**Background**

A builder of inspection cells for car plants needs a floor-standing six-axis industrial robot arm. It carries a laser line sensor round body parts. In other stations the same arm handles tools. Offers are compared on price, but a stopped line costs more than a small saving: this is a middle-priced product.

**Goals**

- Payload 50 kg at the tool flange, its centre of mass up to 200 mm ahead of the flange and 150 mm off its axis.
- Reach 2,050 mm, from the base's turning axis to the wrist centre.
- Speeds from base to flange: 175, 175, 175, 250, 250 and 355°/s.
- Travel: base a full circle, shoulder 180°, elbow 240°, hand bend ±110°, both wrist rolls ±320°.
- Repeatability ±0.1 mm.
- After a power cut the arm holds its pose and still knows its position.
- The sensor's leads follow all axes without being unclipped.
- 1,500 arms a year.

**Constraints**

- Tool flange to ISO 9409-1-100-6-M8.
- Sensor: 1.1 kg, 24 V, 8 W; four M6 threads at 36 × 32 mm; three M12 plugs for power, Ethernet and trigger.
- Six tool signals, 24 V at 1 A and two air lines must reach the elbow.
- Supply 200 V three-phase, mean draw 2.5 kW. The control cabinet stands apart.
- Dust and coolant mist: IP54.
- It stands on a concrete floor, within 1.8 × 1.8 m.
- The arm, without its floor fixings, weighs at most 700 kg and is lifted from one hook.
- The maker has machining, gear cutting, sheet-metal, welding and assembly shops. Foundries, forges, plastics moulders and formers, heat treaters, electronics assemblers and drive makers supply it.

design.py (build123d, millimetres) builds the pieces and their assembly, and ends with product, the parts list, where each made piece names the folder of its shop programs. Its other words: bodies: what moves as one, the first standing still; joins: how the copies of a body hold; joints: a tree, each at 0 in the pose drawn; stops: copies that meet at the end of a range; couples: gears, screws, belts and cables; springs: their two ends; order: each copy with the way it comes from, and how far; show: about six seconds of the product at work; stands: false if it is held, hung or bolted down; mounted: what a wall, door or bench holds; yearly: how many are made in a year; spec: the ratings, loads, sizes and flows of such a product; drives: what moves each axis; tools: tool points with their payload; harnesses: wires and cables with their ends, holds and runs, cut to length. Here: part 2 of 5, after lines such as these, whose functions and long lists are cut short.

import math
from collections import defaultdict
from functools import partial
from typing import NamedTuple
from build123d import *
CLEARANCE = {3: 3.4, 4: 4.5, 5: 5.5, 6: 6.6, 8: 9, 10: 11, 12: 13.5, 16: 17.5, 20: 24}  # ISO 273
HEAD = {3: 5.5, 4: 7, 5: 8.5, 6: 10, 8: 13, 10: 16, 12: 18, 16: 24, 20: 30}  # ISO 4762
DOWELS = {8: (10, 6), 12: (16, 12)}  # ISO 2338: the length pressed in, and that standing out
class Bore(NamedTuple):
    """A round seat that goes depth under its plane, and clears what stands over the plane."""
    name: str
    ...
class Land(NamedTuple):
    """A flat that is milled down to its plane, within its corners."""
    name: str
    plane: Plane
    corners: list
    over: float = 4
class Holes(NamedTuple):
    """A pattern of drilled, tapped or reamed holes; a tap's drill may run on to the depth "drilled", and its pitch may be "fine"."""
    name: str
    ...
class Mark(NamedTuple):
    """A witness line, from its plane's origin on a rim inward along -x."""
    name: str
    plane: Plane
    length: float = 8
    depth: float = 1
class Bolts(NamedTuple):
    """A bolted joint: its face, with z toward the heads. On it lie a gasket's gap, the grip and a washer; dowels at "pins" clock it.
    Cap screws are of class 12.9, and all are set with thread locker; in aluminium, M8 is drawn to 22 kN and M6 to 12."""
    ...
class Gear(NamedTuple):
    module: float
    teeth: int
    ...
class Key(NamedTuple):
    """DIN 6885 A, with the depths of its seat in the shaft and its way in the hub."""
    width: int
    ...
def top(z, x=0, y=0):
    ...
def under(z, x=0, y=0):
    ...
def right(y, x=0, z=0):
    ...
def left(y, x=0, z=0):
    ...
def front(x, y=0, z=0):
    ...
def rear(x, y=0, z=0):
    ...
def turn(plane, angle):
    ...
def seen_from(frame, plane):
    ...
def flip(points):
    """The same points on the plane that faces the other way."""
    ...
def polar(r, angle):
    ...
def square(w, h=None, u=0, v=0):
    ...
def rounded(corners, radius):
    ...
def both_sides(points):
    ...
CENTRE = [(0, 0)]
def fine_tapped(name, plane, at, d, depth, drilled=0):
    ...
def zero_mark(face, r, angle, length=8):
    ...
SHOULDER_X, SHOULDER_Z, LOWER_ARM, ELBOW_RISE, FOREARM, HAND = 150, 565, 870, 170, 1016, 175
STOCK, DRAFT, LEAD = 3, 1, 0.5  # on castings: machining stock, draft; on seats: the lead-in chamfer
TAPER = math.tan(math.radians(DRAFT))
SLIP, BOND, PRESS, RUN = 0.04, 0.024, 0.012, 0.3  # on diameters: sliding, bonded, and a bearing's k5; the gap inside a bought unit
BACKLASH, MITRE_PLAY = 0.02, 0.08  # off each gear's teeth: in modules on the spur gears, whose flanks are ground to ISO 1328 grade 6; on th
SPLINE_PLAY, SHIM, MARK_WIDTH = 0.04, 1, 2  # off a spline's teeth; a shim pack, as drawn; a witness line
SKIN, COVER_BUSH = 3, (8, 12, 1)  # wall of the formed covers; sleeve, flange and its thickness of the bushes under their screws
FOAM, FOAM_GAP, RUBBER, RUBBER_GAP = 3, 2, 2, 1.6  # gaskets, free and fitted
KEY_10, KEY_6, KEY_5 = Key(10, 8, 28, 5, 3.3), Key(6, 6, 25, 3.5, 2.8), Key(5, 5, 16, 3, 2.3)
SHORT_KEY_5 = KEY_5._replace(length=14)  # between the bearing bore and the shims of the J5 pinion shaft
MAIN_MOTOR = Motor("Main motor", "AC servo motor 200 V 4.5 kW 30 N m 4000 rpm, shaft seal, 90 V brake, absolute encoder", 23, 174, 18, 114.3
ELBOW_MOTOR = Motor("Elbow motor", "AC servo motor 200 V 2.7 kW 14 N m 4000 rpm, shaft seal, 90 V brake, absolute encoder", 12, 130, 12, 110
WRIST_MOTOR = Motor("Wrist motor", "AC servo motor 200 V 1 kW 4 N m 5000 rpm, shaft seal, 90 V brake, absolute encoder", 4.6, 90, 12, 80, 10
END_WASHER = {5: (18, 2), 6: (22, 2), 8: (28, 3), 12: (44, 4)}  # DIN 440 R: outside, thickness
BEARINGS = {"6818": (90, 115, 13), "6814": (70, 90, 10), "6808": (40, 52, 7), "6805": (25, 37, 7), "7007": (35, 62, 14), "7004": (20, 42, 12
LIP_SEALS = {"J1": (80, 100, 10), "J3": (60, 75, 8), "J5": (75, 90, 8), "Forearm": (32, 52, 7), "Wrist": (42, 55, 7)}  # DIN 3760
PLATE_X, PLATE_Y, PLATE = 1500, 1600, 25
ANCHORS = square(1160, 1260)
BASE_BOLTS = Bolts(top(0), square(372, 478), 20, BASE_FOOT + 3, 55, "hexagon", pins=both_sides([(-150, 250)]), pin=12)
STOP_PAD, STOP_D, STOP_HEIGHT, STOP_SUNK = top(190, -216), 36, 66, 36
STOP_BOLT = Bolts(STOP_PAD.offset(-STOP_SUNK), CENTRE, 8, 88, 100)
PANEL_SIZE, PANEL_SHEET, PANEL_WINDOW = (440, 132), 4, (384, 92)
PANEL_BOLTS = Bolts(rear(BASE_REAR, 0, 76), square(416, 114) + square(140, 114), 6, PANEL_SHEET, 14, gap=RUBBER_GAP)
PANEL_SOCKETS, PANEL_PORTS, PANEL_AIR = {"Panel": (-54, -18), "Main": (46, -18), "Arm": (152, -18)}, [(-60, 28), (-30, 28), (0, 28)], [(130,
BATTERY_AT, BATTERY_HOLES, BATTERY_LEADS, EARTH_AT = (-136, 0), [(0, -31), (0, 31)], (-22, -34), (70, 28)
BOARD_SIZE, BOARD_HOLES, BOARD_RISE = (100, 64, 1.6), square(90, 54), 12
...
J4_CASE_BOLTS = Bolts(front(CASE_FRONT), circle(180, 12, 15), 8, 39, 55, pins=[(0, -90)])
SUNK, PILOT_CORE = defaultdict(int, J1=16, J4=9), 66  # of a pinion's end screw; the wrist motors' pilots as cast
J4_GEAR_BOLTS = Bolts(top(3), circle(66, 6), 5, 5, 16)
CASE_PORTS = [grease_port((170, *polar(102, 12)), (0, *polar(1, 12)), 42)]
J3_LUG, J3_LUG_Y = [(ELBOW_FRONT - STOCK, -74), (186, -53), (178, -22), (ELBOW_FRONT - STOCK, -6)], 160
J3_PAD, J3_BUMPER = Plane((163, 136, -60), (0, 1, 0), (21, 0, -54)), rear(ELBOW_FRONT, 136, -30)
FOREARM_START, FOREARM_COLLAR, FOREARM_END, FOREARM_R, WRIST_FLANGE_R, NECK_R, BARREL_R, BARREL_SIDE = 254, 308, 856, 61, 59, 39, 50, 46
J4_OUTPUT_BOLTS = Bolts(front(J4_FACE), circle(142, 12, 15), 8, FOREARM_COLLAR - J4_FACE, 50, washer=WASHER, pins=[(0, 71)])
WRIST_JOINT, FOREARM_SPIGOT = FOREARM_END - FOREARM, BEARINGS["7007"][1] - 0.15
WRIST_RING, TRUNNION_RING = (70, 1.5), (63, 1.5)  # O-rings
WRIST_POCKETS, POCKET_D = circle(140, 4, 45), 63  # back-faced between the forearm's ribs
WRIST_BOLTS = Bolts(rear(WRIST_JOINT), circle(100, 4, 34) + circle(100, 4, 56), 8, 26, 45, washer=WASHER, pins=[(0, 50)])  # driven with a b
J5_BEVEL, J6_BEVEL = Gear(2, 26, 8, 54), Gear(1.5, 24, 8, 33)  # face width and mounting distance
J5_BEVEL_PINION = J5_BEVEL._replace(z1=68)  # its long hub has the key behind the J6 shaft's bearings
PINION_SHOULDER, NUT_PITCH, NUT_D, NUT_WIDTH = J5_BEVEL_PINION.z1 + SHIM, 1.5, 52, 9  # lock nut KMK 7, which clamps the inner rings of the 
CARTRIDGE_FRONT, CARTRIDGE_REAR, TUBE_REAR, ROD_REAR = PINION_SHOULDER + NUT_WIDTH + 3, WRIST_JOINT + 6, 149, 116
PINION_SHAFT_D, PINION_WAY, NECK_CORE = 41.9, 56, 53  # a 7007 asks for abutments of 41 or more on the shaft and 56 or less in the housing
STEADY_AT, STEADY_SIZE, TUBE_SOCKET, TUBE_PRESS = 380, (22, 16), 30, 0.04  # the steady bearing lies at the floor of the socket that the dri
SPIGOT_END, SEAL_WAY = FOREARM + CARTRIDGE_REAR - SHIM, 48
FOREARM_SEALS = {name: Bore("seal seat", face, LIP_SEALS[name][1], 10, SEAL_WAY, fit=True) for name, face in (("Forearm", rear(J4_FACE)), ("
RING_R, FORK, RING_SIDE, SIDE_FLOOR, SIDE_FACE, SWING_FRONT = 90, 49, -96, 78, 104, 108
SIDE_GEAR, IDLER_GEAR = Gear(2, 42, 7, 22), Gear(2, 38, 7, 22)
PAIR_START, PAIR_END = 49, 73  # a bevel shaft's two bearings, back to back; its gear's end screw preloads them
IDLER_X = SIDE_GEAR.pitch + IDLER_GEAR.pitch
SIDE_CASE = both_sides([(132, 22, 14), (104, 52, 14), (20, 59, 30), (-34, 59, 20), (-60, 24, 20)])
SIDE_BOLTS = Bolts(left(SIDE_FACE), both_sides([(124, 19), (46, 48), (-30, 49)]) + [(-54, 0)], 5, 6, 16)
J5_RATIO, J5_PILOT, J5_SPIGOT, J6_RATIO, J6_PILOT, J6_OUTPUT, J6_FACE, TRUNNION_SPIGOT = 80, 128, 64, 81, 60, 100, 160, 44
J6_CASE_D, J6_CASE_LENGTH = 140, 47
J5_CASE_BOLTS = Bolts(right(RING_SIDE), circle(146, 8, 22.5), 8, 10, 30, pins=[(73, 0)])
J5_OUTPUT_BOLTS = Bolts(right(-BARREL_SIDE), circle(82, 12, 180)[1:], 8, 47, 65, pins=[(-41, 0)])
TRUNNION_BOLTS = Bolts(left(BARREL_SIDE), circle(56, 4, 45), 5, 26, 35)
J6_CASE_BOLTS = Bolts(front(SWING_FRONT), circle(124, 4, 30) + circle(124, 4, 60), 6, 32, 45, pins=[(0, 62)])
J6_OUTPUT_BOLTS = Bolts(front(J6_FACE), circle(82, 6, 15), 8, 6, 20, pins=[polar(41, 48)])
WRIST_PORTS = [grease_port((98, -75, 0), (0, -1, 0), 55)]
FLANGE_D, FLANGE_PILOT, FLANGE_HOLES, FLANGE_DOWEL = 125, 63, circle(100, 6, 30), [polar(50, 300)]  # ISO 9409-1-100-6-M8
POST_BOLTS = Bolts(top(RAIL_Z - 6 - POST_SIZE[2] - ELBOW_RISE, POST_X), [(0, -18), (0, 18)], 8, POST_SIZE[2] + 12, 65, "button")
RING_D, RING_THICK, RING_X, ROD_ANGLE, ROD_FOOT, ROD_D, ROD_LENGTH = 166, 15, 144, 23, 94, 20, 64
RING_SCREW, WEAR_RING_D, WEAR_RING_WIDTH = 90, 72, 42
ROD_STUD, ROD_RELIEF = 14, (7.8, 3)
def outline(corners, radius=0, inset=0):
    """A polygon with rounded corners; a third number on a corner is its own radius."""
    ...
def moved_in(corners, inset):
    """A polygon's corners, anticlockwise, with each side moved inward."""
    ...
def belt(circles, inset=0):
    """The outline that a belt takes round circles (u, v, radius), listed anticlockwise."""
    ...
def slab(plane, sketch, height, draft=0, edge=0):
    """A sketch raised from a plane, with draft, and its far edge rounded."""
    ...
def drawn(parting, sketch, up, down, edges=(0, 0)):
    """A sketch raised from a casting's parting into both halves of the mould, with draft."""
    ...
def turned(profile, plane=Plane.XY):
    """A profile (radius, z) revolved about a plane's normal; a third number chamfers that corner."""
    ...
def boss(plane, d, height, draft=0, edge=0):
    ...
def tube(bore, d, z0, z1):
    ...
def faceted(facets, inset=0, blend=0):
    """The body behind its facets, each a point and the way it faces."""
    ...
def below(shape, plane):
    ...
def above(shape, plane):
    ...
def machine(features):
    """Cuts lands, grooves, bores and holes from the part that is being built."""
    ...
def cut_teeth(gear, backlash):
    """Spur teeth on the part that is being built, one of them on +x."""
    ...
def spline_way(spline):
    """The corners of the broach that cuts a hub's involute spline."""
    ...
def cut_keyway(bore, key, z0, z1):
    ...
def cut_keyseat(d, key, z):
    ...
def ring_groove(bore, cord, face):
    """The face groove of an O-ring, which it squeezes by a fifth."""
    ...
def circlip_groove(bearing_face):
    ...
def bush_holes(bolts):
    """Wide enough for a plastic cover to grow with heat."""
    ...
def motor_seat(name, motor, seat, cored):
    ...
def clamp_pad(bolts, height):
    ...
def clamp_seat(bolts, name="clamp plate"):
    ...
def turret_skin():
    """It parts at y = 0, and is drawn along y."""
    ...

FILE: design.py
def turret_room():
    pinion = J1_MOTOR.origin
    with BuildPart() as part:
        add(below(faceted(TUB, TUB_WALL, 6), HOOD_FACE.offset(STOCK + 1)))
        add(slab(J2_MOTOR.offset(-32), outline(square(164), 14), 32 + STOCK), mode=Mode.SUBTRACT)
        add(slab(HOOD_FACE.offset(-17), outline(square(250, 24, 146, 392)), 24), mode=Mode.SUBTRACT)  # the hood's ledge along the cheek
        add(slab(right(24), outline(square(168, 60, -32, 371), 12), 109))
        with BuildSketch(right(20)):
            add(outline(square(166, 54, -33, 370), 12))
        with BuildSketch(right(DUCT_Y + STOCK + 1)):
            add(outline(DUCT_WINDOW, 12))
        loft()
        add(slab(J1_MOTOR.offset(-12), outline(square(162), 12), 12 + STOCK), mode=Mode.SUBTRACT)
        add(clamp_pad(TURRET_CLAMP, 14), mode=Mode.SUBTRACT)
        add(turned([(0, TABLE_Z - 4), (147, TABLE_Z - 4), (146, J1_CEILING - STOCK, 3), (42, J1_CEILING - STOCK), (42, 360), (0, 360)]))
        add(boss(top(276, pinion.X, pinion.Y), 84, 80, DRAFT))
        add(boss(left(-47, SHOULDER_X, SHOULDER_Z), 66, 54, DRAFT))
    return part.part


TURRET_CUTS = [Bore("table face", under(TABLE_Z), 2 * TABLE_R + 4, 0, 290, over=4), Bore("reducer pilot", under(TABLE_Z), J1_PILOT, 14, 290, fit=True),
               Bore("gear room", under(J1_CEILING), 286, 0, 84, over=4), Bore("bearing seat", under(J1_CEILING), 115, 13, 84, fit=True), Bore("seal seat", under(J1_CEILING + 13), 100, 13, 84, fit=True),
               *J1_CASE_BOLTS.tapped("J1 case screws"),
               Land("J1 motor pad", J1_MOTOR, square(163)), *motor_seat("J1 motor", MAIN_MOTOR, J1_MOTOR, 82), *clamp_seat(TURRET_CLAMP),
               Land("outrigger pad", OUTRIGGER_BOLTS.face, square(48, 96, -112, 155), 6), *OUTRIGGER_BOLTS.tapped("outrigger screws"),
               Bore("cheek face", J2_CASE_BOLTS.face, 350, 0, 280, over=4), Bore("J2 floor", J2_CASE_BOLTS.face.offset(-CHEEK_LEFT), 282, 0, 64, over=4),
               Bore("J2 reducer pilot", J2_CASE_BOLTS.face, J2_PILOT, CHEEK_LEFT, 280, fit=True), *J2_CASE_BOLTS.tapped("J2 case screws", drilled=CHEEK_LEFT - CHEEK_RIGHT + 1),
               Holes("pad holes", J2_CASE_BOLTS.face, CHEEK_PAD_HOLES, 8.5, CHEEK_LEFT - CHEEK_RIGHT + CHEEK_PAD_HEIGHT),
               Land("duct face", DUCT_BOLTS.face, flip(square(140, 90, -70, 366))), Land("gasket pocket", DUCT_BOLTS.face.offset(-RUBBER_GAP), DUCT_POCKET, RUBBER_GAP), *DUCT_BOLTS.tapped("duct screws"),
               Land("J2 motor pad", J2_MOTOR, square(165)), *motor_seat("J2 motor", MAIN_MOTOR, J2_MOTOR, 64),
               fine_tapped("bulkheads", TUB_PORTS, TUB_PORTS_AT, 12, TUB_WALL), fine_tapped("purge ports", TUB_PORTS, TUB_PLUGS_AT, 8, TUB_WALL), *TURRET_PORTS,
               Land("dog pocket", DOG_PIVOT, DOG_POCKET, 50), Bore("room for the dog's hub", DOG_PIVOT, 36, 0, over=50), Holes("dog pivot", DOG_PIVOT, CENTRE, 10, 19, "tap"),
               Land("hood face", HOOD_FACE, moved_in(HOOD_RIM, -0.5)), *HOOD_BOLTS.tapped("hood screws"),
               Holes("rear bumper stud", REAR_BUMPER, CENTRE, 10, 18, "tap"), Holes("bumper stud", BUMPER, CENTRE, 10, 18, "tap")]


def make_turret():
    with BuildPart() as part:
        add(turret_skin())
        add(turret_room(), mode=Mode.SUBTRACT)
        machine(TURRET_CUTS)
    return part.part


DOG_CUTS = [Holes("pivot", front(DOG_PLAY + DOG_HUB), CENTRE, 12, DOG_HUB, "ream"), *DOG_SCREWS.tapped("arm screws", DOG_ARM)]


def stop_dog_skin():
    """An anchor: hub and stem, a round-topped body, two arms and a nose."""
    length, width = DOG_BODY
    with BuildPart() as part:
        with BuildSketch(top(-DOG_DROP, DOG_BACK + length / 2)):
            SlotOverall(DOG_SPAN, length, rotation=90)
        extrude(amount=DOG_ARM)
        with BuildSketch(front(DOG_BACK)):
            add(outline([(-width / 2 - 6, DOG_ARM - DOG_DROP), (width / 2 + 6, DOG_ARM - DOG_DROP), (width / 2 - 2, DOG_BODY_TOP, 14), (2 - width / 2, DOG_BODY_TOP, 14)]))
        extrude(amount=length)
        fillet(part.edges().filter_by(Axis.X).filter_by_position(Axis.Z, -DOG_DROP, DOG_ARM - DOG_DROP + 1), 8)
        fillet(part.edges() - part.edges().filter_by(Axis.X) - part.edges().filter_by(Axis.Z), DOG_EDGE)
        stem = [(DOG_PLAY, 0), (DOG_PLAY, DOG_WEB[0], 8), *[(DOG_BACK + DOG_EDGE, z) for z in DOG_WEB], (DOG_PLAY + DOG_HUB, DOG_WEB[1], 3), (DOG_PLAY + DOG_HUB, 0)]
        add(slab(right(DOG_THICK / 2), outline(stem), DOG_THICK))
        fillet(part.edges(Select.NEW), 1.5)
        add(boss(front(DOG_PLAY), DOG_THICK, DOG_HUB))
        add(boss(front(DOG_BACK, 0, DOG_NOSE_Z), DOG_NOSE_D, DOG_NOSE - DOG_BACK, edge=DOG_EDGE))
        fillet(part.edges(Select.NEW), 1.5)
    return part.part


def make_stop_dog():
    with BuildPart() as part:
        add(stop_dog_skin())
        machine(DOG_CUTS)
    return part.part


def shank(rows, wall=0):
    """The lower arm's beam: widest at the parting, with broad bevels toward its outer side."""
    with BuildPart() as part:
        for z, x0, x1, y0, y1 in rows:
            corners = [(x0 + 6, y0, 12), (x1 - 6, y0, 12), (x1, ARM_PARTING, 12), (x1 - 3, y1 - 30, 20), (x1 - 34, y1, 20), (x0 + 34, y1, 20), (x0 + 3, y1 - 30, 20), (x0, ARM_PARTING, 12)]
            with BuildSketch(top(z)):
                add(outline(corners, inset=wall))
        loft()
    return part.part


def hub_pockets():
    """The three wells of the hub's screws, between the cable boss, the rim, the neck and two ribs."""
    with BuildPart() as part:
        add(turned([(68, 0, 3), (138, 0, 3), (146, 120), (62, 120)], left(HUB_FLOOR)))
        add(slab(left(HUB_FLOOR - 1), outline(flip(square(112, 200, 0, 100))), 125, 1.5), mode=Mode.SUBTRACT)
        for angle in (30, 150):
            rib = turn(left(HUB_FLOOR - 1), angle)
            add(slab(rib, outline(square(110, 14, 105)), HUB_OUT - HUB_FLOOR - 3, 2), mode=Mode.SUBTRACT)
            add(boss(rib.shift_origin(rib.from_local_coords((140, 0))), 32, 125, 1.5), mode=Mode.SUBTRACT)
    return part.part


def lower_arm_skin():
    with BuildPart() as part:
        add(below(shank(SHANK), Plane((0, HUB_OUT - 2, 40), z_dir=(0, 1, -0.5))))
        add(turned([(0, HUB_IN - STOCK), (HUB_R - 2, HUB_IN - STOCK), (HUB_R, ARM_PARTING), (HUB_R - 2, HUB_OUT - 2), (HUB_R - 6, HUB_OUT), (0, HUB_OUT)], left(0)))
        add(hub_pockets(), mode=Mode.SUBTRACT)
        add(slab(left(90), belt(flip([(0, 0, 66), (26, 190, 28), (-26, 190, 28)])), ARM_OUT - 92, 1.5, 8))
        add(slab(NECK_BOLTS.face.offset(-8), outline(NECK_COVER, 8, -1), 8 + STOCK - LEAD, DRAFT))
        add(turned([(0, HEAD_IN - STOCK), (HEAD_R - 1, HEAD_IN - STOCK), (HEAD_R, ARM_PARTING), (HEAD_R - 2, 201, 3), (0, 201)], left(0, 0, LOWER_ARM)))
        add(slab(left(150), belt(flip(ARM_LID), -2), ARM_OUT + STOCK - 150, DRAFT))
        fillet(part.edges(Select.NEW), 2)
        add(slab(STRAP_BOLTS[0].face.offset(-40), outline(square(52, 40, 74), 8), 40 + STOCK, 2))
        fillet(part.edges(Select.NEW), 4)
        add(slab(right(110), outline([(20, 196), (66, 196), (66, 244), (20, 236)], 6), 76, 2, 3))  # the lug that meets the bumpers
        fillet(part.edges(Select.NEW), 8)
        add(slab(right(120), outline([(70, 274), (109, 268), (107, 312), (70, 312)], 6), 72, 2, 3))  # the horn for an added range stop
        fillet(part.edges(Select.NEW), 8)
        add(slab(right(125), outline(square(90, 96, 25, 440), 6), 22, 3))  # the pad of the axis plate
        fillet(part.edges(Select.NEW), 8)
        for height in (ARM_PARTING - SHANK[-1][3] - 2, -24):  # the horn that J3's stop meets
            add(slab(right(ARM_PARTING), outline(ARM_HORN, 6), height, 3))
    return part.part


def lower_arm_room():
    with BuildPart() as part:
        add(shank(SHANK[2:9], ARM_WALL))
        add(slab(left(108), belt(flip([(0, 0, 52), (22, 215, 20), (-22, 215, 20)])), 83, edge=6))
        add(slab(STRAP_BOLTS[0].face.offset(-24), outline(square(60, 24, 80), 8), 24), mode=Mode.SUBTRACT)
        add(slab(left(ARM_OUT - 24), belt([(*at, 12) for at in ARM_SPARE_HOLES]), 24), mode=Mode.SUBTRACT)
        add(slab(left(180), outline(NECK_WINDOW, 12), 30, DRAFT))
        add(boss(left(150), DUCT_EYE - 2, 62))
        add(slab(left(141), belt(flip(ARM_OPENING)), 72))
        add(slab(left(141), outline(flip(square(96, 60, 9, 745)), 8), 48))
        add(turned([(0, HUB_IN - 4), (147, HUB_IN - 4), (146, HUB_IN + 19), (129, HUB_IN + 19), (128, J2_FACE - STOCK), (78, J2_FACE - STOCK), (74, J2_FACE + 4), (0, J2_FACE + 4)], left(0)))
        add(turned([(0, HEAD_IN - 4), (87, HEAD_IN - 4), (86, J3_FACE - STOCK), (49, J3_FACE - STOCK), (49, 150), (0, 150)], left(0, 0, LOWER_ARM)))
    return part.part


LOWER_ARM_CUTS = [Bore("hub face", right(HUB_IN), 2 * HUB_R + 2, 0, 290, over=4), Bore("skirt", right(HUB_IN), 300, 22, 254), Bore("J2 pilot", right(HUB_IN + 22), J2_OUTPUT, J2_FACE - HUB_IN - 22, 148, fit=True),
                  Bore("head face", right(HEAD_IN, 0, LOWER_ARM), 2 * HEAD_R + 2, 0, 170, over=4), Bore("J3 pilot", right(HEAD_IN, 0, LOWER_ARM), J3_OUTPUT, J3_FACE - HEAD_IN, 98, fit=True),
                  Bore("pipe hole", right(J3_FACE, 0, LOWER_ARM), 104, 20, 98),
                  Land("lid face", left(ARM_OUT), flip(square(250, 270, 0, 860))), Bore("screw seat", J3_OUTPUT_BOLTS.face.offset(J3_OUTPUT_BOLTS.grip), 164, 0, 104, over=4),
                  *J2_OUTER_BOLTS.cleared("outer screws", 19, J2_OUTER_BOLTS.face), *J2_INNER_BOLTS.cleared("inner screws", 19, J2_INNER_BOLTS.face), *J3_OUTPUT_BOLTS.cleared("J3 screws", face=J3_OUTPUT_BOLTS.face),
                  *ARM_LID_BOLTS.tapped("lid screws"), Bore("clamp plate and earth seats", ARM_CLAMP.face, 48, 0, over=4, at=[(0, 12), (0, -30)]), *ARM_CLAMP.tapped("clamp plate screws"), *ARM_EARTH.tapped("earth screw"),
                  Land("strap pad", STRAP_BOLTS[0].face, square(56, 44, 74)), *STRAP_BOLTS[0].tapped("strap screws"),
                  Bore("seal face", left(ARM_MOUTH), 130, 0, DUCT_EYE - 2, over=4), Bore("sleeve way", left(ARM_MOUTH), DUCT_EYE + 3, 14, DUCT_EYE - 2),
                  zero_mark(right(HUB_IN), HUB_R - 2, 0, 7), zero_mark(right(HEAD_IN, 0, LOWER_ARM), HEAD_R - 1, 180),
                  Land("neck cover seat", NECK_BOLTS.face, rounded(moved_in(NECK_COVER, -2), 10)), *NECK_BOLTS.tapped("neck cover screws", 11),
                  Bore("outlet seat", left(HUB_FLOOR + 1), HEAD[12] + 1.5, 2, at=[J2_OUTLET]), fine_tapped("grease outlet", left(HUB_FLOOR - 1), [J2_OUTLET], 8, 12, HUB_FLOOR - J2_FACE),
                  Holes("equipment holes", left(HUB_OUT), [polar(142, 30), polar(142, 150)], 8, 14, "tap"), Holes("equipment holes", left(SHANK[3][4]), ARM_SPARE_HOLES, 8, 12, "tap")]


def make_lower_arm():
    with BuildPart() as part:
        add(lower_arm_skin())
        add(lower_arm_room(), mode=Mode.SUBTRACT)
        machine(LOWER_ARM_CUTS)
    return part.part


def elbow_skin():
    """It parts at y = 0, and is drawn along y."""
    box = STOCK - ELBOW_LID_Y
    with BuildPart() as part:
        add(below(faceted(ELBOW_BODY, blend=12), ELBOW_SPLIT))
        add(above(below(faceted(ELBOW_HOOD, SKIN + LIP_GAP, 8), ELBOW_SPLIT.offset(LIP)), ELBOW_SPLIT.offset(-2)))
        add(slab(front(111, 0, ELBOW_RISE), outline(CASE_PLATE, 14, 0.5), 40))
        add(boss(left(0), 2 * ELBOW_R, J3_SEAT + STOCK, DRAFT) + boss(right(0), 2 * ELBOW_R, 29, DRAFT, 20))
        fillet(part.edges(Select.NEW), 4)
        add(drawn(right(0), outline(MOTOR_LID, inset=-box * TAPER), box, 20, (0, 14)))
        add(boss(left(0, J3_MOTOR.origin.X, J3_MOTOR.origin.Z), 110, 68, 8, 12))
        fillet(part.edges(Select.NEW), 4)
        add(slab(right(0), outline(square(106, 122, 105, -8), 13), 192, DRAFT, 8))  # the box behind the tool socket
        add(faceted(HUMP, blend=3))  # the roof that rises from the motor box to the hood's corner
        for z in ELBOW_RIBS:
            add(slab(right(ELBOW_RIGHT + 1), outline(square(86, 18, 70, z), 8), 7, 10))
            fillet(part.edges(Select.NEW), 4)
        split(bisect_by=front(ELBOW_FRONT + STOCK), keep=Keep.BOTTOM)
    return part.part


def elbow_room():
    motor = J3_MOTOR.origin
    with BuildPart() as part:
        add(below(faceted(ELBOW_BODY, ELBOW_WALL + 1, 6), ELBOW_SPLIT.offset(-ELBOW_WALL)))
        add(above(below(faceted(ELBOW_HOOD, SKIN + 8, 4), ELBOW_SPLIT.offset(LIP + 1)), ELBOW_SPLIT.offset(-ELBOW_WALL - 2)))
        split(bisect_by=rear(-93.5), keep=Keep.BOTTOM)
        split(bisect_by=front(112), keep=Keep.BOTTOM)
        add(slab(front(90, 0, ELBOW_RISE), outline(CASE_BLOCK, inset=-2), 50))
        add(slab(right(-2), outline(MOTOR_LID, inset=7 + ELBOW_LID_Y * TAPER), 208, DRAFT))
        add(slab(right(-10), outline(square(60, 96, 94, -8), 6), 172))
        add(slab(right(-2), outline(square(80, 40, 71, 44), 6), 115))
        add(faceted(HUMP, 7))
        add(slab(TOOL_SOCKET.offset(-14), outline(square(*SOCKET_WINDOW["Panel"]), 4), 19))
        add(turned([(0, -2), (122, -2, 8), (126, 76), (151, 76), (151, 120), (0, 120)], left(0)), mode=Mode.SUBTRACT)  # the wall round the J3 gears
        add(slab(J3_MOTOR.offset(-6), outline(square(122), 10), 6 + STOCK), mode=Mode.SUBTRACT)
        add(clamp_pad(ELBOW_CLAMP, 9), mode=Mode.SUBTRACT)
        for x, z in MOTOR_LID_BOLTS.at:
            add(boss(left(ELBOW_LID_Y - 6, x, z), 14, 28, edge=4), mode=Mode.SUBTRACT)
        add(turned([(0, -12), (32, -12), (32, J3_CEILING + STOCK), (86, J3_CEILING + STOCK), (88, 50), (101, 50), (102, J3_SEAT + 30), (0, J3_SEAT + 30)], left(0)))
        add(boss(left(-12, motor.X, motor.Z), 58, 66))
    return part.part


ELBOW_JOINT = front(ELBOW_FRONT, 0, ELBOW_RISE)

ELBOW_CUTS = [Bore("reducer face", left(J3_SEAT), 282, 0, 200, over=22), Bore("reducer pilot", left(J3_SEAT), J3_PILOT, 36, 200, fit=True), Bore("gear room", left(J3_CEILING), 168, 0, 64, over=4),
              Bore("bearing seat", left(J3_CEILING), 90, 10, 64, fit=True), Bore("relief for the inner ring", left(J3_CEILING - 10), 83, 1, 64), Bore("seal seat", left(J3_CEILING - 11), 75, 9, 64, fit=True), *J3_CASE_BOLTS.tapped("J3 case screws"),
              Land("lid face", MOTOR_LID_BOLTS.face, moved_in([c[:2] for c in MOTOR_LID], -1)), *MOTOR_LID_BOLTS.tapped("lid screws"),
              Land("J3 motor pad", J3_MOTOR, square(123)), *motor_seat("J3 motor", ELBOW_MOTOR, J3_MOTOR, 58), *clamp_seat(ELBOW_CLAMP),
              Land("gear case face", front(ELBOW_FRONT), [(-196, -70), (4, -70), (112, 36), (112, 312), (-132, 312), (-196, 54)]), *CASE_BOLTS.tapped("gear case screws", face=ELBOW_JOINT), Holes("dowels", ELBOW_JOINT, CASE_DOWELS, 8, DOWELS[8][0], "ream"),
              Holes("socket screws", TOOL_SOCKET, SOCKET_HOLES["Panel"], 4, 11, "tap"), fine_tapped("air ports", front(ELBOW_FRONT), AIR_PORTS, 12, 11), *J3_PORTS,
              Holes("equipment holes", right(ELBOW_RIGHT - 6), [(x, z) for x in ELBOW_RIB_HOLES for z in ELBOW_RIBS], 6, 8, "tap"),
              *ELBOW_HOOD_BOLTS[0].tapped("hood screws", 7), *ELBOW_HOOD_BOLTS[1].tapped("hood screws", 7), Bore("hump screw seats", HUMP_SCREWS.face.offset(1), 11, 1, at=HUMP_SCREWS.at), *HUMP_SCREWS.tapped("hump screws", 7)]


def make_elbow_housing():
    with BuildPart() as part:
        add(elbow_skin())
        add(elbow_room(), mode=Mode.SUBTRACT)
        machine(ELBOW_CUTS)
    return part.part


def gear_case_skin():
    joint = ELBOW_FRONT - STOCK
    with BuildPart() as part:
        add(slab(front(joint), outline(CASE_PLATE, 14), CASE_PLATE_X - joint, DRAFT, 6))
        add(boss(front(140), 206, CASE_FRONT + STOCK - 140, 3))
        fillet(part.edges(Select.NEW), 4)
        add(slab(front(140), outline(square(70, 40, 0, 98), 6), CASE_FRONT - 141, DRAFT))  # the pad of the rail's post
        fillet(part.edges(Select.NEW), 4)
        for axis, d, end in (("J4", 86, 192), ("J5", 94, 182), ("J6", 98, 182)):
            add(boss(front(140, *WRIST_MOTORS_AT[axis]), d, end - 140, 3, 10))
            fillet(part.edges(Select.NEW), 2)
        add(above(slab(Plane((0, J3_LUG_Y + 3, 0), (1, -0.02, 0), (-0.02, -1, 0)), outline([(joint - 2, J3_LUG[0][1]), (*J3_LUG[1], 4), (*J3_LUG[2], 8), (joint - 2, J3_LUG[3][1])]), 90), front(joint)))
        add(boss(rear(joint + 1), 142, joint + 1 + STOCK - CASE_REAR, 2))
        pad = WRIST_MOTOR.frame + 3
        for (y, z), width in ((WRIST_MOTORS_AT["J4"], pad), ((0, WRIST_MOTORS_AT["J6"][1]), pad + 2 * WRIST_MOTORS_AT["J6"][0])):  # the J5 and J6 motors share one pad
            add(slab(rear(joint + 1, y, z), outline(square(width, pad), 10), joint + 1 + STOCK - CASE_REAR, DRAFT))
    return part.part


def gear_case_room():
    with BuildPart() as part:
        add(turned([(0, CASE_RELIEF_X + STOCK), (15, CASE_RELIEF_X + STOCK), (15, CASE_FLOOR + STOCK), (60, CASE_FLOOR + STOCK), (64, CASE_FRONT + 4), (0, CASE_FRONT + 4)], front(0)))
        for axis, pinion in WRIST_PINIONS.items():
            add(boss(front(CASE_REAR - 4, *WRIST_MOTORS_AT[axis]), PILOT_CORE, 14))
            add(boss(front(CASE_REAR + 7, *WRIST_MOTORS_AT[axis]), 2 * pinion.tip + 6, 6 - pinion.z0 - SUNK[axis], edge=4))
    return part.part


GEAR_CASE_CUTS = [Bore("reducer face", front(CASE_FRONT), 208, 0, 124, over=4), Bore("reducer pilot", front(CASE_FRONT), J4_PILOT, 7, 124, fit=True), Bore("gear room", front(CASE_FLOOR), 104, 0, 30, over=4),
                  Bore("bearing seat", front(CASE_FLOOR), 37, CASE_FLOOR - CASE_SHOULDER, 30, fit=True), Bore("relief for hub and inner ring", front(CASE_SHOULDER), CASE_RELIEF_D, CASE_SHOULDER - CASE_RELIEF_X, 20),
                  *J4_CASE_BOLTS.tapped("J4 case screws"), *CASE_BOLTS.cleared("case screws", CASE_PLATE_X - ELBOW_FRONT, CASE_BOLTS.face),
                  Land("motor face", rear(CASE_REAR), square(220, 206, -10, -10)), *[cut for axis, at in WRIST_MOTORS_AT.items() for cut in motor_seat(axis + " motor", WRIST_MOTOR, rear(CASE_REAR, *at), PILOT_CORE)],
                  Holes("dowels", rear(ELBOW_FRONT), flip(CASE_DOWELS), 8, 10, "ream"),
                  Land("stop lug", J3_BUMPER, square(66, 76, -3, 10)), Holes("bumper stud", J3_BUMPER, CENTRE, 10, 18, "tap"), Land("buffer seat", J3_PAD, square(62, 72, 6, -7)), Holes("buffer stud", J3_PAD, CENTRE, 8, 12, "tap"),
                  Land("post pad", POST_BOLTS.face, square(50, 74, 5)), *POST_BOLTS.tapped("post screws"), *CASE_PORTS]


def make_gear_case():
    with BuildPart() as part:
        add(gear_case_skin())
        add(gear_case_room(), mode=Mode.SUBTRACT)
        with BuildSketch(front(ELBOW_FRONT)):  # the joint face, round the motors' block
            add(outline(CASE_PLATE, inset=-2))
            add(outline(CASE_BLOCK), mode=Mode.SUBTRACT)
        extrude(amount=-STOCK - 1, mode=Mode.SUBTRACT)
        machine(GEAR_CASE_CUTS)
    return part.part


def forearm_skin():
    with BuildPart() as part:
        add(turned([(0, FOREARM_START - STOCK), (83, FOREARM_START - STOCK), (83, J4_FACE + 6), (81.5, J4_FACE + 7), (81.5, FOREARM_COLLAR + 2), (FOREARM_R + 1, FOREARM_COLLAR + 3), (FOREARM_R, FOREARM_COLLAR + 20), (FOREARM_R, 738), (58, 750), (44, 770), (41, 778), (41, 826, 1),
                    (WRIST_FLANGE_R, 828, 2), (WRIST_FLANGE_R, FOREARM_END + STOCK), (34, FOREARM_END + STOCK), (34, SPIGOT_END + STOCK), (0, SPIGOT_END + STOCK)], front(0)))
        for angle in (0, 90, 180, 270):  # ribs behind the wrist flange
            add(slab(top(0, 785).rotated((angle, 0, 0)).offset(36), outline(square(104, 17), 5), 21, 5, 2))
        for x in (400, 700):  # equipment bosses
            add(boss(top(50, x), 34, 18 + STOCK, 12))
            fillet(part.edges(Select.NEW), 8)
    return part.part


def forearm_room():
    way = SEAL_WAY / 2
    return turned([(0, FOREARM_START - 4), (54, FOREARM_START - 4), (53, J4_FACE - STOCK), (way, J4_FACE - STOCK), (way, J4_FACE + 14), (52, J4_FACE + 14, 6), (52, 736), (34, 772), (31, 812), (way, 830), (way, FOREARM_END + 10), (0, FOREARM_END + 10)], front(0))


FOREARM_JOINT = rear(FOREARM_END)
FOREARM_CUTS = [Bore("rear face", rear(FOREARM_START), 170, 0, 106, over=4), Bore("J4 face", rear(J4_FACE), 105, 0, SEAL_WAY, over=4), Bore("J4 pilot", rear(FOREARM_START), J4_OUTPUT, J4_FACE - FOREARM_START, 105, fit=True), *FOREARM_SEALS.values(),
                Holes("J4 screws", rear(J4_FACE), J4_OUTPUT_BOLTS.at, CLEARANCE[8], J4_OUTPUT_BOLTS.grip), *J4_OUTPUT_BOLTS.pinned(J4_OUTPUT_BOLTS.face), zero_mark(rear(FOREARM_START), 83, 180, 3.5),
                Bore("spigot face", front(SPIGOT_END), 72, 0, SEAL_WAY, over=4), Holes("wrist screws", front(FOREARM_END), WRIST_BOLTS.at, CLEARANCE[8], WRIST_BOLTS.grip), *WRIST_BOLTS.pinned(FOREARM_JOINT),
                Bore("boss faces", top(68), 32, 0, over=4, at=[(400, 0), (700, 0)]), Holes("equipment holes", top(68), [(400, 0), (700, 0)], 6, 8, "tap")]


def make_forearm():
    with BuildPart() as part:
        add(forearm_skin())
        add(forearm_room(), mode=Mode.SUBTRACT)
        add(turned(tube(2 * FOREARM_R + 4, 170, FOREARM_COLLAR, FOREARM_COLLAR + 6), front(0)), mode=Mode.SUBTRACT)  # seat of the screws' heads
        add(turned(tube(FOREARM_SPIGOT, 124, FOREARM_END, FOREARM_END + 10), front(0)), mode=Mode.SUBTRACT)  # the spigot that shuts the wrist's bearings in
        for y, z in WRIST_POCKETS:
            add(boss(rear(FOREARM_END - WRIST_BOLTS.grip, y, z), POCKET_D, 6), mode=Mode.SUBTRACT)
        machine(FOREARM_CUTS)
    return part.part


def wrist_body_skin():
    collar = WRIST_JOINT + 26
    with BuildPart() as part:
        add(turned([(0, WRIST_JOINT - STOCK), (WRIST_FLANGE_R, WRIST_JOINT - STOCK), (WRIST_FLANGE_R, collar + 2, 3), (NECK_R + 2, collar + 3, 4), (NECK_R, collar + 30), (NECK_R, -10), (0, -10)], front(0)))
        add(turned([(0, -BARREL_SIDE - STOCK), (BARREL_R - 0.5, -BARREL_SIDE - STOCK), (BARREL_R + 0.5, 0), (BARREL_R - 0.5, BARREL_SIDE + STOCK), (0, BARREL_SIDE + STOCK)], left(0)))
    return part.part


def wrist_body_room():
    with BuildPart() as part:
        add(boss(front(WRIST_JOINT - 4), NECK_CORE, 150))
        add(turned([(0, -BARREL_SIDE - 4), (29, -BARREL_SIDE - 4), (29, -38), (33, -34), (33, 22), (19, 31), (19, BARREL_SIDE + 4), (0, BARREL_SIDE + 4)], left(0)))
    return part.part


WRIST_BODY_CUTS = [Bore("joint face", rear(WRIST_JOINT), 122, 0, NECK_CORE, over=4), Bore("bearing bore", rear(WRIST_JOINT), BEARINGS["7007"][1], -WRIST_JOINT - CARTRIDGE_FRONT, NECK_CORE, fit=True),
                   Bore("pinion way", rear(-CARTRIDGE_FRONT), PINION_WAY, CARTRIDGE_FRONT - 16, NECK_CORE),
                   *WRIST_BOLTS.tapped("wrist screws"), zero_mark(left(BARREL_SIDE), BARREL_R, 270), ring_groove(*WRIST_RING, rear(WRIST_JOINT)), ring_groove(*TRUNNION_RING, TRUNNION_BOLTS.face),
                   Bore("reducer face", right(-BARREL_SIDE), 104, 0, 58, over=4), Bore("reducer pilot", right(-BARREL_SIDE), J5_SPIGOT, 12, 58, fit=True), *J5_OUTPUT_BOLTS.tapped("J5 screws"),
                   Bore("trunnion face", left(BARREL_SIDE), 104, 0, 38, over=4), Bore("trunnion pilot", left(BARREL_SIDE), TRUNNION_SPIGOT, 18, 38, fit=True), *TRUNNION_BOLTS.tapped("trunnion screws")]


def make_wrist_body():
    with BuildPart() as part:
        add(wrist_body_skin())
        add(wrist_body_room(), mode=Mode.SUBTRACT)
        machine(WRIST_BODY_CUTS)
    return part.part


def swing_skin():
    nose = SWING_FRONT + STOCK
    with BuildPart() as part:
        add(slab(right(-FORK), belt([(0, 0, RING_R), (nose - 6, -70, 6), (nose - 6, 70, 6)]), 26, DRAFT, 4))
        add(boss(right(-FORK - 1), 2 * RING_R - 1, STOCK - RING_SIDE - FORK - 1, DRAFT))
        add(slab(right(72), outline(both_sides([(nose, 76), (103, 76), (53, 4)])), 72 + FORK + 1))  # the bridge, cut back to clear the neck at 125 degrees
        case = slab(left(FORK), outline(SIDE_CASE, inset=(FORK - SIDE_FACE) * TAPER), SIDE_FACE + STOCK - FORK, DRAFT)
        add([below(case, front(nose)), above(case, left(72))])
    return part.part


def swing_room():
    with BuildPart() as part:
        add(boss(right(-FORK + 1), J5_PILOT - 6, 54))
        add(boss(left(FORK - 1), 80, 40))
        add(boss(left(-21, IDLER_X), 34, 110))
        add(boss(front(IDLER_X), 44, 34))
        for x, gear in ((0, SIDE_GEAR), (IDLER_X, IDLER_GEAR)):
            add(boss(left(SIDE_FLOOR + STOCK, x), 2 * gear.tip, 30))
    return part.part


J5_MARK = Mark("zero mark", turn(top(59, 0, FORK), 270), 10, 2)
SWING_CUTS = [Bore("ring face", right(RING_SIDE), 2 * RING_R + 2, 0, 122, over=4), Bore("J5 reducer pilot", right(RING_SIDE), J5_PILOT, -RING_SIDE - FORK, 122, fit=True), *J5_CASE_BOLTS.tapped("J5 case screws"),
              Land("cover face", SIDE_BOLTS.face, square(198, 124, 36)), Bore("gear room", left(SIDE_FACE), 2 * SIDE_GEAR.tip + 7, SIDE_FACE - SIDE_FLOOR, 80), Bore("idler room", left(SIDE_FACE, IDLER_X), 2 * IDLER_GEAR.tip + 4, SIDE_FACE - SIDE_FLOOR, 34),
              Bore("bearing and seal seat", left(SIDE_FLOOR), 90, 24, 80, fit=True), J5_MARK,
              Bore("idler bearing seat", left(SIDE_FLOOR, IDLER_X), 42, SIDE_FLOOR - PAIR_START, 34, fit=True), Bore("pinion way", left(PAIR_START, IDLER_X), 39, 41, 34), circlip_groove(left(PAIR_END + SHIM, IDLER_X)),
              *SIDE_BOLTS.tapped("cover screws"), *WRIST_PORTS,
              Bore("J6 reducer face", front(SWING_FRONT), 142, 0, 44, over=4), Bore("J6 reducer pilot", front(SWING_FRONT), J6_PILOT, 5, 44, fit=True), *J6_CASE_BOLTS.tapped("J6 case screws")]


def make_swing_housing():
    with BuildPart() as part:
        add(swing_skin())
        add(swing_room(), mode=Mode.SUBTRACT)
        machine(SWING_CUTS)
    return part.part


# ---------------------------------------------------------------- formed covers

def turret_hood_body(inset=0):
    with BuildPart() as part:
        add(above(faceted(HOOD, inset), HOOD_FACE.offset(-6)))
        fillet([edge for edge in part.edges() if HOOD_FACE.to_local_coords(edge.center()).Z > -5], 7 - inset)
        split(bisect_by=HOOD_FACE)
    return part.part


def make_turret_hood():
    with BuildPart() as part:
        add(HOOD_FACE.to_local_coords(turret_hood_body()))
        add(slab(Plane.XY, outline(HOOD_RIM, 14), SKIN))
        fillet(part.faces().filter_by_position(Axis.Z, SKIN - 0.1, SKIN + 0.1)[0].inner_wires()[0].edges(), 2)
        add(HOOD_FACE.to_local_coords(turret_hood_body(SKIN)), mode=Mode.SUBTRACT)
        machine(bush_holes(HOOD_BOLTS))
    return part.part


def elbow_hood_body(inset=0, skirt=0):
    return above(faceted(ELBOW_HOOD, inset, 12 - inset), ELBOW_SPLIT.offset(-skirt))


ELBOW_HOOD_CUTS = [cut for bolts in ELBOW_HOOD_BOLTS for cut in bolts.cleared("screws", face=seen_from(ELBOW_SPLIT, bolts.face))]


def make_elbow_hood():
    with BuildPart() as part:
        add(ELBOW_SPLIT.to_local_coords(elbow_hood_body(skirt=-FOAM_GAP)))
        add(ELBOW_SPLIT.to_local_coords(elbow_hood_body(SKIN)), mode=Mode.SUBTRACT)
        machine(ELBOW_HOOD_CUTS)
    return part.part


def duct_body(inset=0):
    return slab(Plane.XY, belt(flip(DUCT), DUCT_RIM + inset), DUCT_HEIGHT - inset, 5, 10 - inset)


def make_duct_cover():
    with BuildPart() as part:
        add(duct_body())
        add(slab(Plane.XY, belt(flip(DUCT)), SKIN))
        add(duct_body(SKIN), mode=Mode.SUBTRACT)
        machine(bush_holes(DUCT_COVER_BOLTS))
    return part.part


# ---------------------------------------------------------------- turned pieces and gears: profiles of (radius, z, chamfer), all but the last four

def tight(d):
    return (d + PRESS) / 2


def easy(d):
    return (d - SLIP) / 2


def centre_gear_profile(gear, sleeve, pipe, bearing, shoulder):
    bore, _, width = BEARINGS[bearing]
    return [(pipe / 2 + 2, 3), (sleeve / 2, 3), (sleeve / 2, 0, LEAD), (gear.tip, 0), (gear.tip, gear.z1), (bore / 2 + 3, gear.z1), (bore / 2 + 3, shoulder), (tight(bore), shoulder), (tight(bore), shoulder + width, LEAD), (pipe / 2 + 2, shoulder + width)]


def pinion_profile(gear, motor, sunk=0):
    r, hub, well = motor.shaft / 2, motor.shaft / 2 + motor.key.height + 1, END_WASHER[motor.end_screw][0] / 2 + 2
    nose = [(r, gear.z0 + sunk), (well, gear.z0 + sunk), (well, gear.z0)] if sunk else [(r, gear.z0)]
    return [*nose, (gear.tip, gear.z0), (gear.tip, gear.z1), (hub, gear.z1), (hub, -motor.shoulder, LEAD), (r, -motor.shoulder, LEAD)]


def side_gear_profile(gear):
    return [(8, 0, LEAD), (12.5, 0), (12.5, gear.z0), (gear.tip, gear.z0), (gear.tip, gear.z1), (8, gear.z1)]


def lip_lead(r, z, less):
    """DIN 3760: the end of a shaft that a seal's lip slides on to tapers at 20 degrees. The end is at z, and "less" is the loss of radius, negative if the shaft lies below it."""
    return [(r - abs(less), z), (r, z + round(less / math.tan(math.radians(20)), 1))][::1 if less > 0 else -1]


def pipe_profile(d, wall, length, flange, thick):
    return [(d / 2 - wall, -length, wall / 4), *lip_lead(easy(d), -length, wall / 2), (easy(d), 0), (flange / 2, 0), (flange / 2, thick, LEAD), (d / 2 - wall, thick, 4)]


class Wheel(NamedTuple):
    """A gear as it is made: its teeth, its blank, and the key, the screws or the spline that turn it."""
    gear: Gear
    profile: list
    bore: float = 0
    key: Key = None
    cuts: list = ()
    spline: Gear = None


TUBE_END, ROD_END = FOREARM - TUBE_REAR, FOREARM - ROD_REAR  # the wrist's shafts count z back from the wrist centre
TUBE_SPLINE, ROD_SPLINE = Gear(0.8, 36, TUBE_END - 24, TUBE_END), Gear(0.8, 17, ROD_END - 24, ROD_END)  # involute splines of 20 degrees, centred on their flanks
WHEELS = {
    "J1 centre gear": Wheel(J1_GEAR, centre_gear_profile(J1_GEAR, J1_SLEEVE, J1_PIPE, "6818", J1_CEILING - J1_GEAR_Z), cuts=J1_GEAR_BOLTS.cleared("screws", 17, top(3))),
    "J3 centre gear": Wheel(J3_GEAR, centre_gear_profile(J3_GEAR, J3_SLEEVE, J3_PIPE, "6814", J3_GEAR_Y - J3_CEILING), cuts=J3_GEAR_BOLTS.cleared("screws", 11, top(3))),
    "J1 pinion": Wheel(J1_PINION, pinion_profile(J1_PINION, MAIN_MOTOR, SUNK["J1"]), MAIN_MOTOR.shaft, KEY_10),
    "J3 pinion": Wheel(J3_PINION, pinion_profile(J3_PINION, ELBOW_MOTOR), ELBOW_MOTOR.shaft, KEY_6),
    **{axis + " pinion": Wheel(gear, pinion_profile(gear, WRIST_MOTOR, SUNK[axis]), WRIST_MOTOR.shaft, KEY_5) for axis, gear in WRIST_PINIONS.items()},
    "J4 gear": Wheel(WRIST_GEARS["J4"], [(24, 3), (J4_SLEEVE / 2, 3), (J4_SLEEVE / 2, 0, LEAD), (WRIST_GEARS["J4"].tip, 0), (WRIST_GEARS["J4"].tip, 14), (26, 14, LEAD), (26, 7), (24, 7)], cuts=J4_GEAR_BOLTS.cleared("screws", 11, top(3))),
    "J5 gear": Wheel(WRIST_GEARS["J5"], [(13.6, -17, 2), (tight(40), -17, LEAD), (tight(40), -4), (21.5, -4), (21.5, 0), (WRIST_GEARS["J5"].tip, 0), (WRIST_GEARS["J5"].tip, 12), (13.6, 12)], spline=TUBE_SPLINE),
    "J6 gear": Wheel(WRIST_GEARS["J6"], [(6, 0, 2), (WRIST_GEARS["J6"].tip, 0), (WRIST_GEARS["J6"].tip, 12), (14, 12), (14, 18), (tight(25), 18), (tight(25), 28, LEAD), (6, 28)], spline=ROD_SPLINE),
    "Side gear": Wheel(SIDE_GEAR, side_gear_profile(SIDE_GEAR), 16, KEY_5),
    "Idler gear": Wheel(IDLER_GEAR, side_gear_profile(IDLER_GEAR), 16, KEY_5)}


def make_gear(wheel):
    with BuildPart() as part:
        add(turned(wheel.profile))
        machine(wheel.cuts)
        if wheel.key:
            cut_keyway(wheel.bore, wheel.key, -100, 100)
        if wheel.spline:
            add(slab(top(-100), outline(spline_way(wheel.spline)), 200), mode=Mode.SUBTRACT)
        cut_teeth(wheel.gear, BACKLASH * wheel.gear.module)
    return part.part


class Shaft(NamedTuple):
    """A turned piece, with its keyseats (diameter, key, z), its holes and its spline."""
    profile: list
    keys: list = ()
    cuts: list = ()
    spline: Gear = None


SPACER = -CARTRIDGE_REAR - CARTRIDGE_FRONT - 2 * BEARINGS["7007"][2]  # both spacers are ground together to one length, so the pair, back to back, has the preload that it is matched for
FLANGE_FACE, STOP_LENGTH, PAIR_SEAT = top(HAND - J6_FACE), STOP_SUNK + STOP_HEIGHT, PAIR_START - BARREL_SIDE
MITRE_NOSE = {J5_BEVEL: 22.1, J5_BEVEL_PINION: 22.1, J6_BEVEL: 13.5}  # from the apex to a mitre gear's front face
MITRE_BORE, MITRE_BACK, KEYSEAT_WALL = 14, J6_BEVEL.z1 + SHIM, 2
NEEDLE_WIDTH, NEEDLE_CUP = 12.5, 12  # the inner ring is wider than the cup, and holds the J6 pinion's shims off it
MITRE_SEAT, MITRE_KEY = [(0, 14), (easy(MITRE_BORE), 14, LEAD)], (MITRE_BORE, KEY_5, 25)
PILOT_END = MITRE_BACK + NEEDLE_WIDTH + 5  # a needle bearing takes the J6 pinion's tooth force, and the ball bearing behind it the thrust
TUBE_D, TUBE_BORE, J6_SHAFT_D, ROD_SEAL_D, ROD_SEAL_AT = 31.9, 20, 16, 22, ROD_SPLINE.z0 - 26
TUBE_START = STEADY_AT + STEADY_SIZE[1] + 1
SOCKET_MOUTH, SOCKET_D = TUBE_START + TUBE_SOCKET, TUBE_D - TUBE_PRESS
NUT_THREAD, NUT_RELIEF = BEARINGS["7007"][0], (32.7, CARTRIDGE_FRONT - 2, CARTRIDGE_FRONT + 1)  # the relief: diameter, from, to


def spline_end(spline, d):
    """A taper that opens the seals' lips, the hob's run-out, and the spline's blank with its lead-in."""
    neck = spline.pitch - 1.1
    return [(d / 2, spline.z0 - 19), (neck, spline.z0 - 11), (neck, spline.z0), (spline.tip, spline.z0), (spline.tip, spline.z1, 1.5)]


def nose_thread(z=14):
    return Holes("mitre gear's end screw", under(z), CENTRE, 5, 9, "tap")


SHAFTS = {
    "J1 cable pipe": Shaft(pipe_profile(J1_PIPE, 5, 165, 120, J1_PIPE_BOLTS.grip), cuts=J1_PIPE_BOLTS.cleared("screws")),
    "J3 cable pipe": Shaft(pipe_profile(J3_PIPE, 4, 124, 96, J3_PIPE_BOLTS.grip), cuts=J3_PIPE_BOLTS.cleared("screws")),
    "J2 cable sleeve": Shaft([(DUCT_EYE / 2 - 4, -21, 2), (easy(DUCT_EYE), -21, 1), (easy(DUCT_EYE), 0), ((DUCT_EYE + EYE_PRESS) / 2, LEAD), ((DUCT_EYE + EYE_PRESS) / 2, DUCT_SHEET), (DUCT_EYE / 2 + 3, DUCT_SHEET), (DUCT_EYE / 2 + 3, DUCT_SHEET + 2), (DUCT_EYE / 2 - 4, DUCT_SHEET + 2, 2)]),
    "J5 pinion shaft": Shaft([(12, MITRE_BACK, LEAD), (easy(30), MITRE_BACK, LEAD), (easy(30), PINION_SHOULDER), (NUT_THREAD / 2, PINION_SHOULDER, 1), (NUT_THREAD / 2, NUT_RELIEF[1]), *[(NUT_RELIEF[0] / 2, z) for z in NUT_RELIEF[1:]],
                              (tight(NUT_THREAD), NUT_RELIEF[2]), (tight(NUT_THREAD), -CARTRIDGE_REAR), (PINION_SHAFT_D / 2, -CARTRIDGE_REAR), *lip_lead(PINION_SHAFT_D / 2, SOCKET_MOUTH, -2),
                              (SOCKET_D / 2, SOCKET_MOUTH, 1), (SOCKET_D / 2, TUBE_START), (STEADY_SIZE[0] / 2, TUBE_START, LEAD), (STEADY_SIZE[0] / 2, STEADY_AT), (TUBE_BORE / 2, STEADY_AT),
                              (TUBE_BORE / 2, PILOT_END, 1), (12, PILOT_END)], [(30, SHORT_KEY_5, PILOT_END + KEYSEAT_WALL + SHORT_KEY_5.length / 2)]),  # a hollow shaft takes a lower key than its diameter's
    "J5 drive tube": Shaft([(TUBE_BORE / 2, TUBE_START), (TUBE_D / 2, TUBE_START, 1), *spline_end(TUBE_SPLINE, TUBE_D), (ROD_SEAL_D / 2, TUBE_END, LEAD), (ROD_SEAL_D / 2, ROD_SEAL_AT), (TUBE_BORE / 2, ROD_SEAL_AT)], spline=TUBE_SPLINE),
    "J6 drive shaft": Shaft([*MITRE_SEAT, (easy(MITRE_BORE), MITRE_BACK + LEAD), (7.5, MITRE_BACK + LEAD), (7.5, PILOT_END), (8.5, PILOT_END), (8.5, PILOT_END + 10), (J6_SHAFT_D / 2, PILOT_END + 10), *spline_end(ROD_SPLINE, J6_SHAFT_D), (0, ROD_END)],
                            [MITRE_KEY], [nose_thread()], ROD_SPLINE),

    "Bevel shaft": Shaft([*MITRE_SEAT, (easy(MITRE_BORE), MITRE_BACK), (12.5, MITRE_BACK), (12.5, PAIR_START), (tight(20), PAIR_START), (tight(20), PAIR_END - 0.5, LEAD), (easy(16), PAIR_END - 0.5), (easy(16), 94, LEAD), (0, 94)],
                         [MITRE_KEY, (16, KEY_5, 84)], [nose_thread(), Holes("end screw", top(94), CENTRE, 6, 15, "tap")]),
    "Trunnion": Shaft([(18, -6), (easy(TRUNNION_SPIGOT), -6, LEAD), (easy(TRUNNION_SPIGOT), 0), (LIP_SEALS["J5"][0] / 2, 0, 1), (LIP_SEALS["J5"][0] / 2, 22, 1.5), (tight(70), 22), (tight(70), 32, LEAD), (21, 32, LEAD), (21, PAIR_SEAT), (18, PAIR_SEAT)],
                      cuts=[*TRUNNION_BOLTS.cleared("screws", 32), circlip_groove(top(PAIR_END + SHIM - BARREL_SIDE))]),
    "Inner spacer": Shaft(tube(35.2, 42, 0, SPACER)),
    "Outer spacer": Shaft(tube(55, 61.8, 0, SPACER)),
    "Tool flange": Shaft([(0, 0), (J6_OUTPUT / 2, 0), (J6_OUTPUT / 2, -4, LEAD), (easy(FLANGE_D), -4, LEAD), (easy(FLANGE_D), 15, 1), (FLANGE_PILOT / 2, 15, LEAD), (FLANGE_PILOT / 2, 9), (0, 9)],
                         cuts=[*J6_OUTPUT_BOLTS.cleared("screws", 15), Holes("tool screws", FLANGE_FACE, FLANGE_HOLES, 8, 19, "tap"), Holes("dowel", FLANGE_FACE, FLANGE_DOWEL, 8, DOWELS[8][0], "ream"), zero_mark(under(-4), FLANGE_D / 2, 180)]),
    "J5 cover": Shaft([(0, 3), (56, 3), (56, 0), (RING_R - 1, 0), (RING_R - 1, 11, 2), (0, 11)], cuts=[*J5_CASE_BOLTS._replace(grip=3, pins=()).cleared("screws", 11), fine_tapped("grease port", top(11), CENTRE, 8, 8)]),
    "Stop post": Shaft([(0, 0), (easy(STOP_D), 0, 1), (easy(STOP_D), STOP_LENGTH, 3), (7.5, STOP_LENGTH), (7.5, STOP_BOLT.grip), (0, STOP_BOLT.grip)], cuts=[Holes("screw", under(0), CENTRE, CLEARANCE[8], STOP_BOLT.grip)]),
    "Conduit rod": Shaft([(0, -ROD_STUD), (5, -ROD_STUD, 1), (5, -ROD_RELIEF[1]), (ROD_RELIEF[0] / 2, -ROD_RELIEF[1]), (ROD_RELIEF[0] / 2, 0), (ROD_D / 2, 0), (ROD_D / 2, ROD_LENGTH, 1), (0, ROD_LENGTH)])}


def make_turned(shaft):
    with BuildPart() as part:
        add(turned(shaft.profile))
        for seat in shaft.keys:
            cut_keyseat(*seat)
        if shaft.spline:
            cut_teeth(shaft.spline, SPLINE_PLAY)
        machine(shaft.cuts)
    return part.part


# ---------------------------------------------------------------- sheet and plate

class Plate(NamedTuple):
    """A flat piece: the function that draws its outline, its thickness, the holes that are cut with it, and those that are machined."""
    shape: object
    thick: float
    holes: list
    cuts: list = ()


def through(name, at, size, thick, kind="tap"):
    return Holes(name, top(thick), at, size, thick, kind)


def shifted(points, *origins):
    return [(u + du, v + dv) for du, dv in origins for u, v in points]


def panel_shape():
    with BuildSketch() as sketch:
        RectangleRounded(*PANEL_SIZE, 8)
        for kind, at in PANEL_SOCKETS.items():
            with Locations(at):
                RectangleRounded(*SOCKET_WINDOW[kind], 3, mode=Mode.SUBTRACT)
    return sketch.sketch


def duct_plate_shape():
    with BuildSketch() as sketch:
        add(belt(flip(DUCT)))
        add(outline(flip(DUCT_WINDOW), 12), mode=Mode.SUBTRACT)
        with Locations((SHOULDER_X, -SHOULDER_Z)):
            Circle(DUCT_EYE / 2 - 1, mode=Mode.SUBTRACT)
    return sketch.sketch


def clamp_ring_shape():
    with BuildSketch() as sketch:
        Circle(RING_D / 2)
        add(outline(square(30, 28, ROD_FOOT - 15), 3))
        add(outline(square(30, 30, 0, -83), 3))
        Circle(J6_CASE_D / 2 - 1, mode=Mode.SUBTRACT)
        add(outline(square(3, 50, 0, -80)), mode=Mode.SUBTRACT)
    return sketch.sketch


RING_BOLT = Bolts(front(-1.5, -RING_SCREW, RING_THICK / 2), CENTRE, 6, 16.5, 30)
PLATES = {
    "Floor plate": Plate(lambda: outline(square(PLATE_X, PLATE_Y), 10), PLATE, [], [through("base bolts", BASE_BOLTS.at, 20, PLATE), through("anchors", ANCHORS, 22, PLATE, "drill"), through("dowels", BASE_BOLTS.pins, BASE_BOLTS.pin, PLATE, "ream")]),
    "Connector panel": Plate(panel_shape, PANEL_SHEET, [*PANEL_BOLTS.cleared("screws"), through("battery leads", shifted([BATTERY_LEADS], BATTERY_AT), 10, PANEL_SHEET, "drill")],
                             [through("sockets", [hole for kind, at in PANEL_SOCKETS.items() for hole in shifted(SOCKET_HOLES[kind], at)] + shifted(BATTERY_HOLES, BATTERY_AT), 4, PANEL_SHEET), through("earth", [EARTH_AT], 6, PANEL_SHEET),
                              through("bulkheads", PANEL_PORTS + PANEL_AIR, 12.5, PANEL_SHEET, "drill"), through("standoffs", shifted(BOARD_HOLES, BATTERY_AT), 4.2, PANEL_SHEET, "drill")]),
    "Duct plate": Plate(duct_plate_shape, DUCT_SHEET, [], [Bore("eye", top(DUCT_SHEET, SHOULDER_X, -SHOULDER_Z), DUCT_EYE, DUCT_SHEET, DUCT_EYE - 2, fit=True), through("dowels", DUCT_BOLTS.pins, DUCT_BOLTS.pin, DUCT_SHEET, "ream"),
                                                           DUCT_BOLTS.cleared("screws")[0], through("cover screws", DUCT_COVER_BOLTS.at, 6, DUCT_SHEET),
                                                           *[bolts.tapped(name, DUCT_SHEET, face=seen_from(DUCT_BOLTS.seat, bolts.face))[0] for name, bolts in (("clamp plate screws", DUCT_CLAMP), ("earth screw", DUCT_EARTH))]]),
    "Neck cover": Plate(lambda: outline(NECK_COVER, 8), NECK_SHEET, NECK_BOLTS.cleared("screws")),
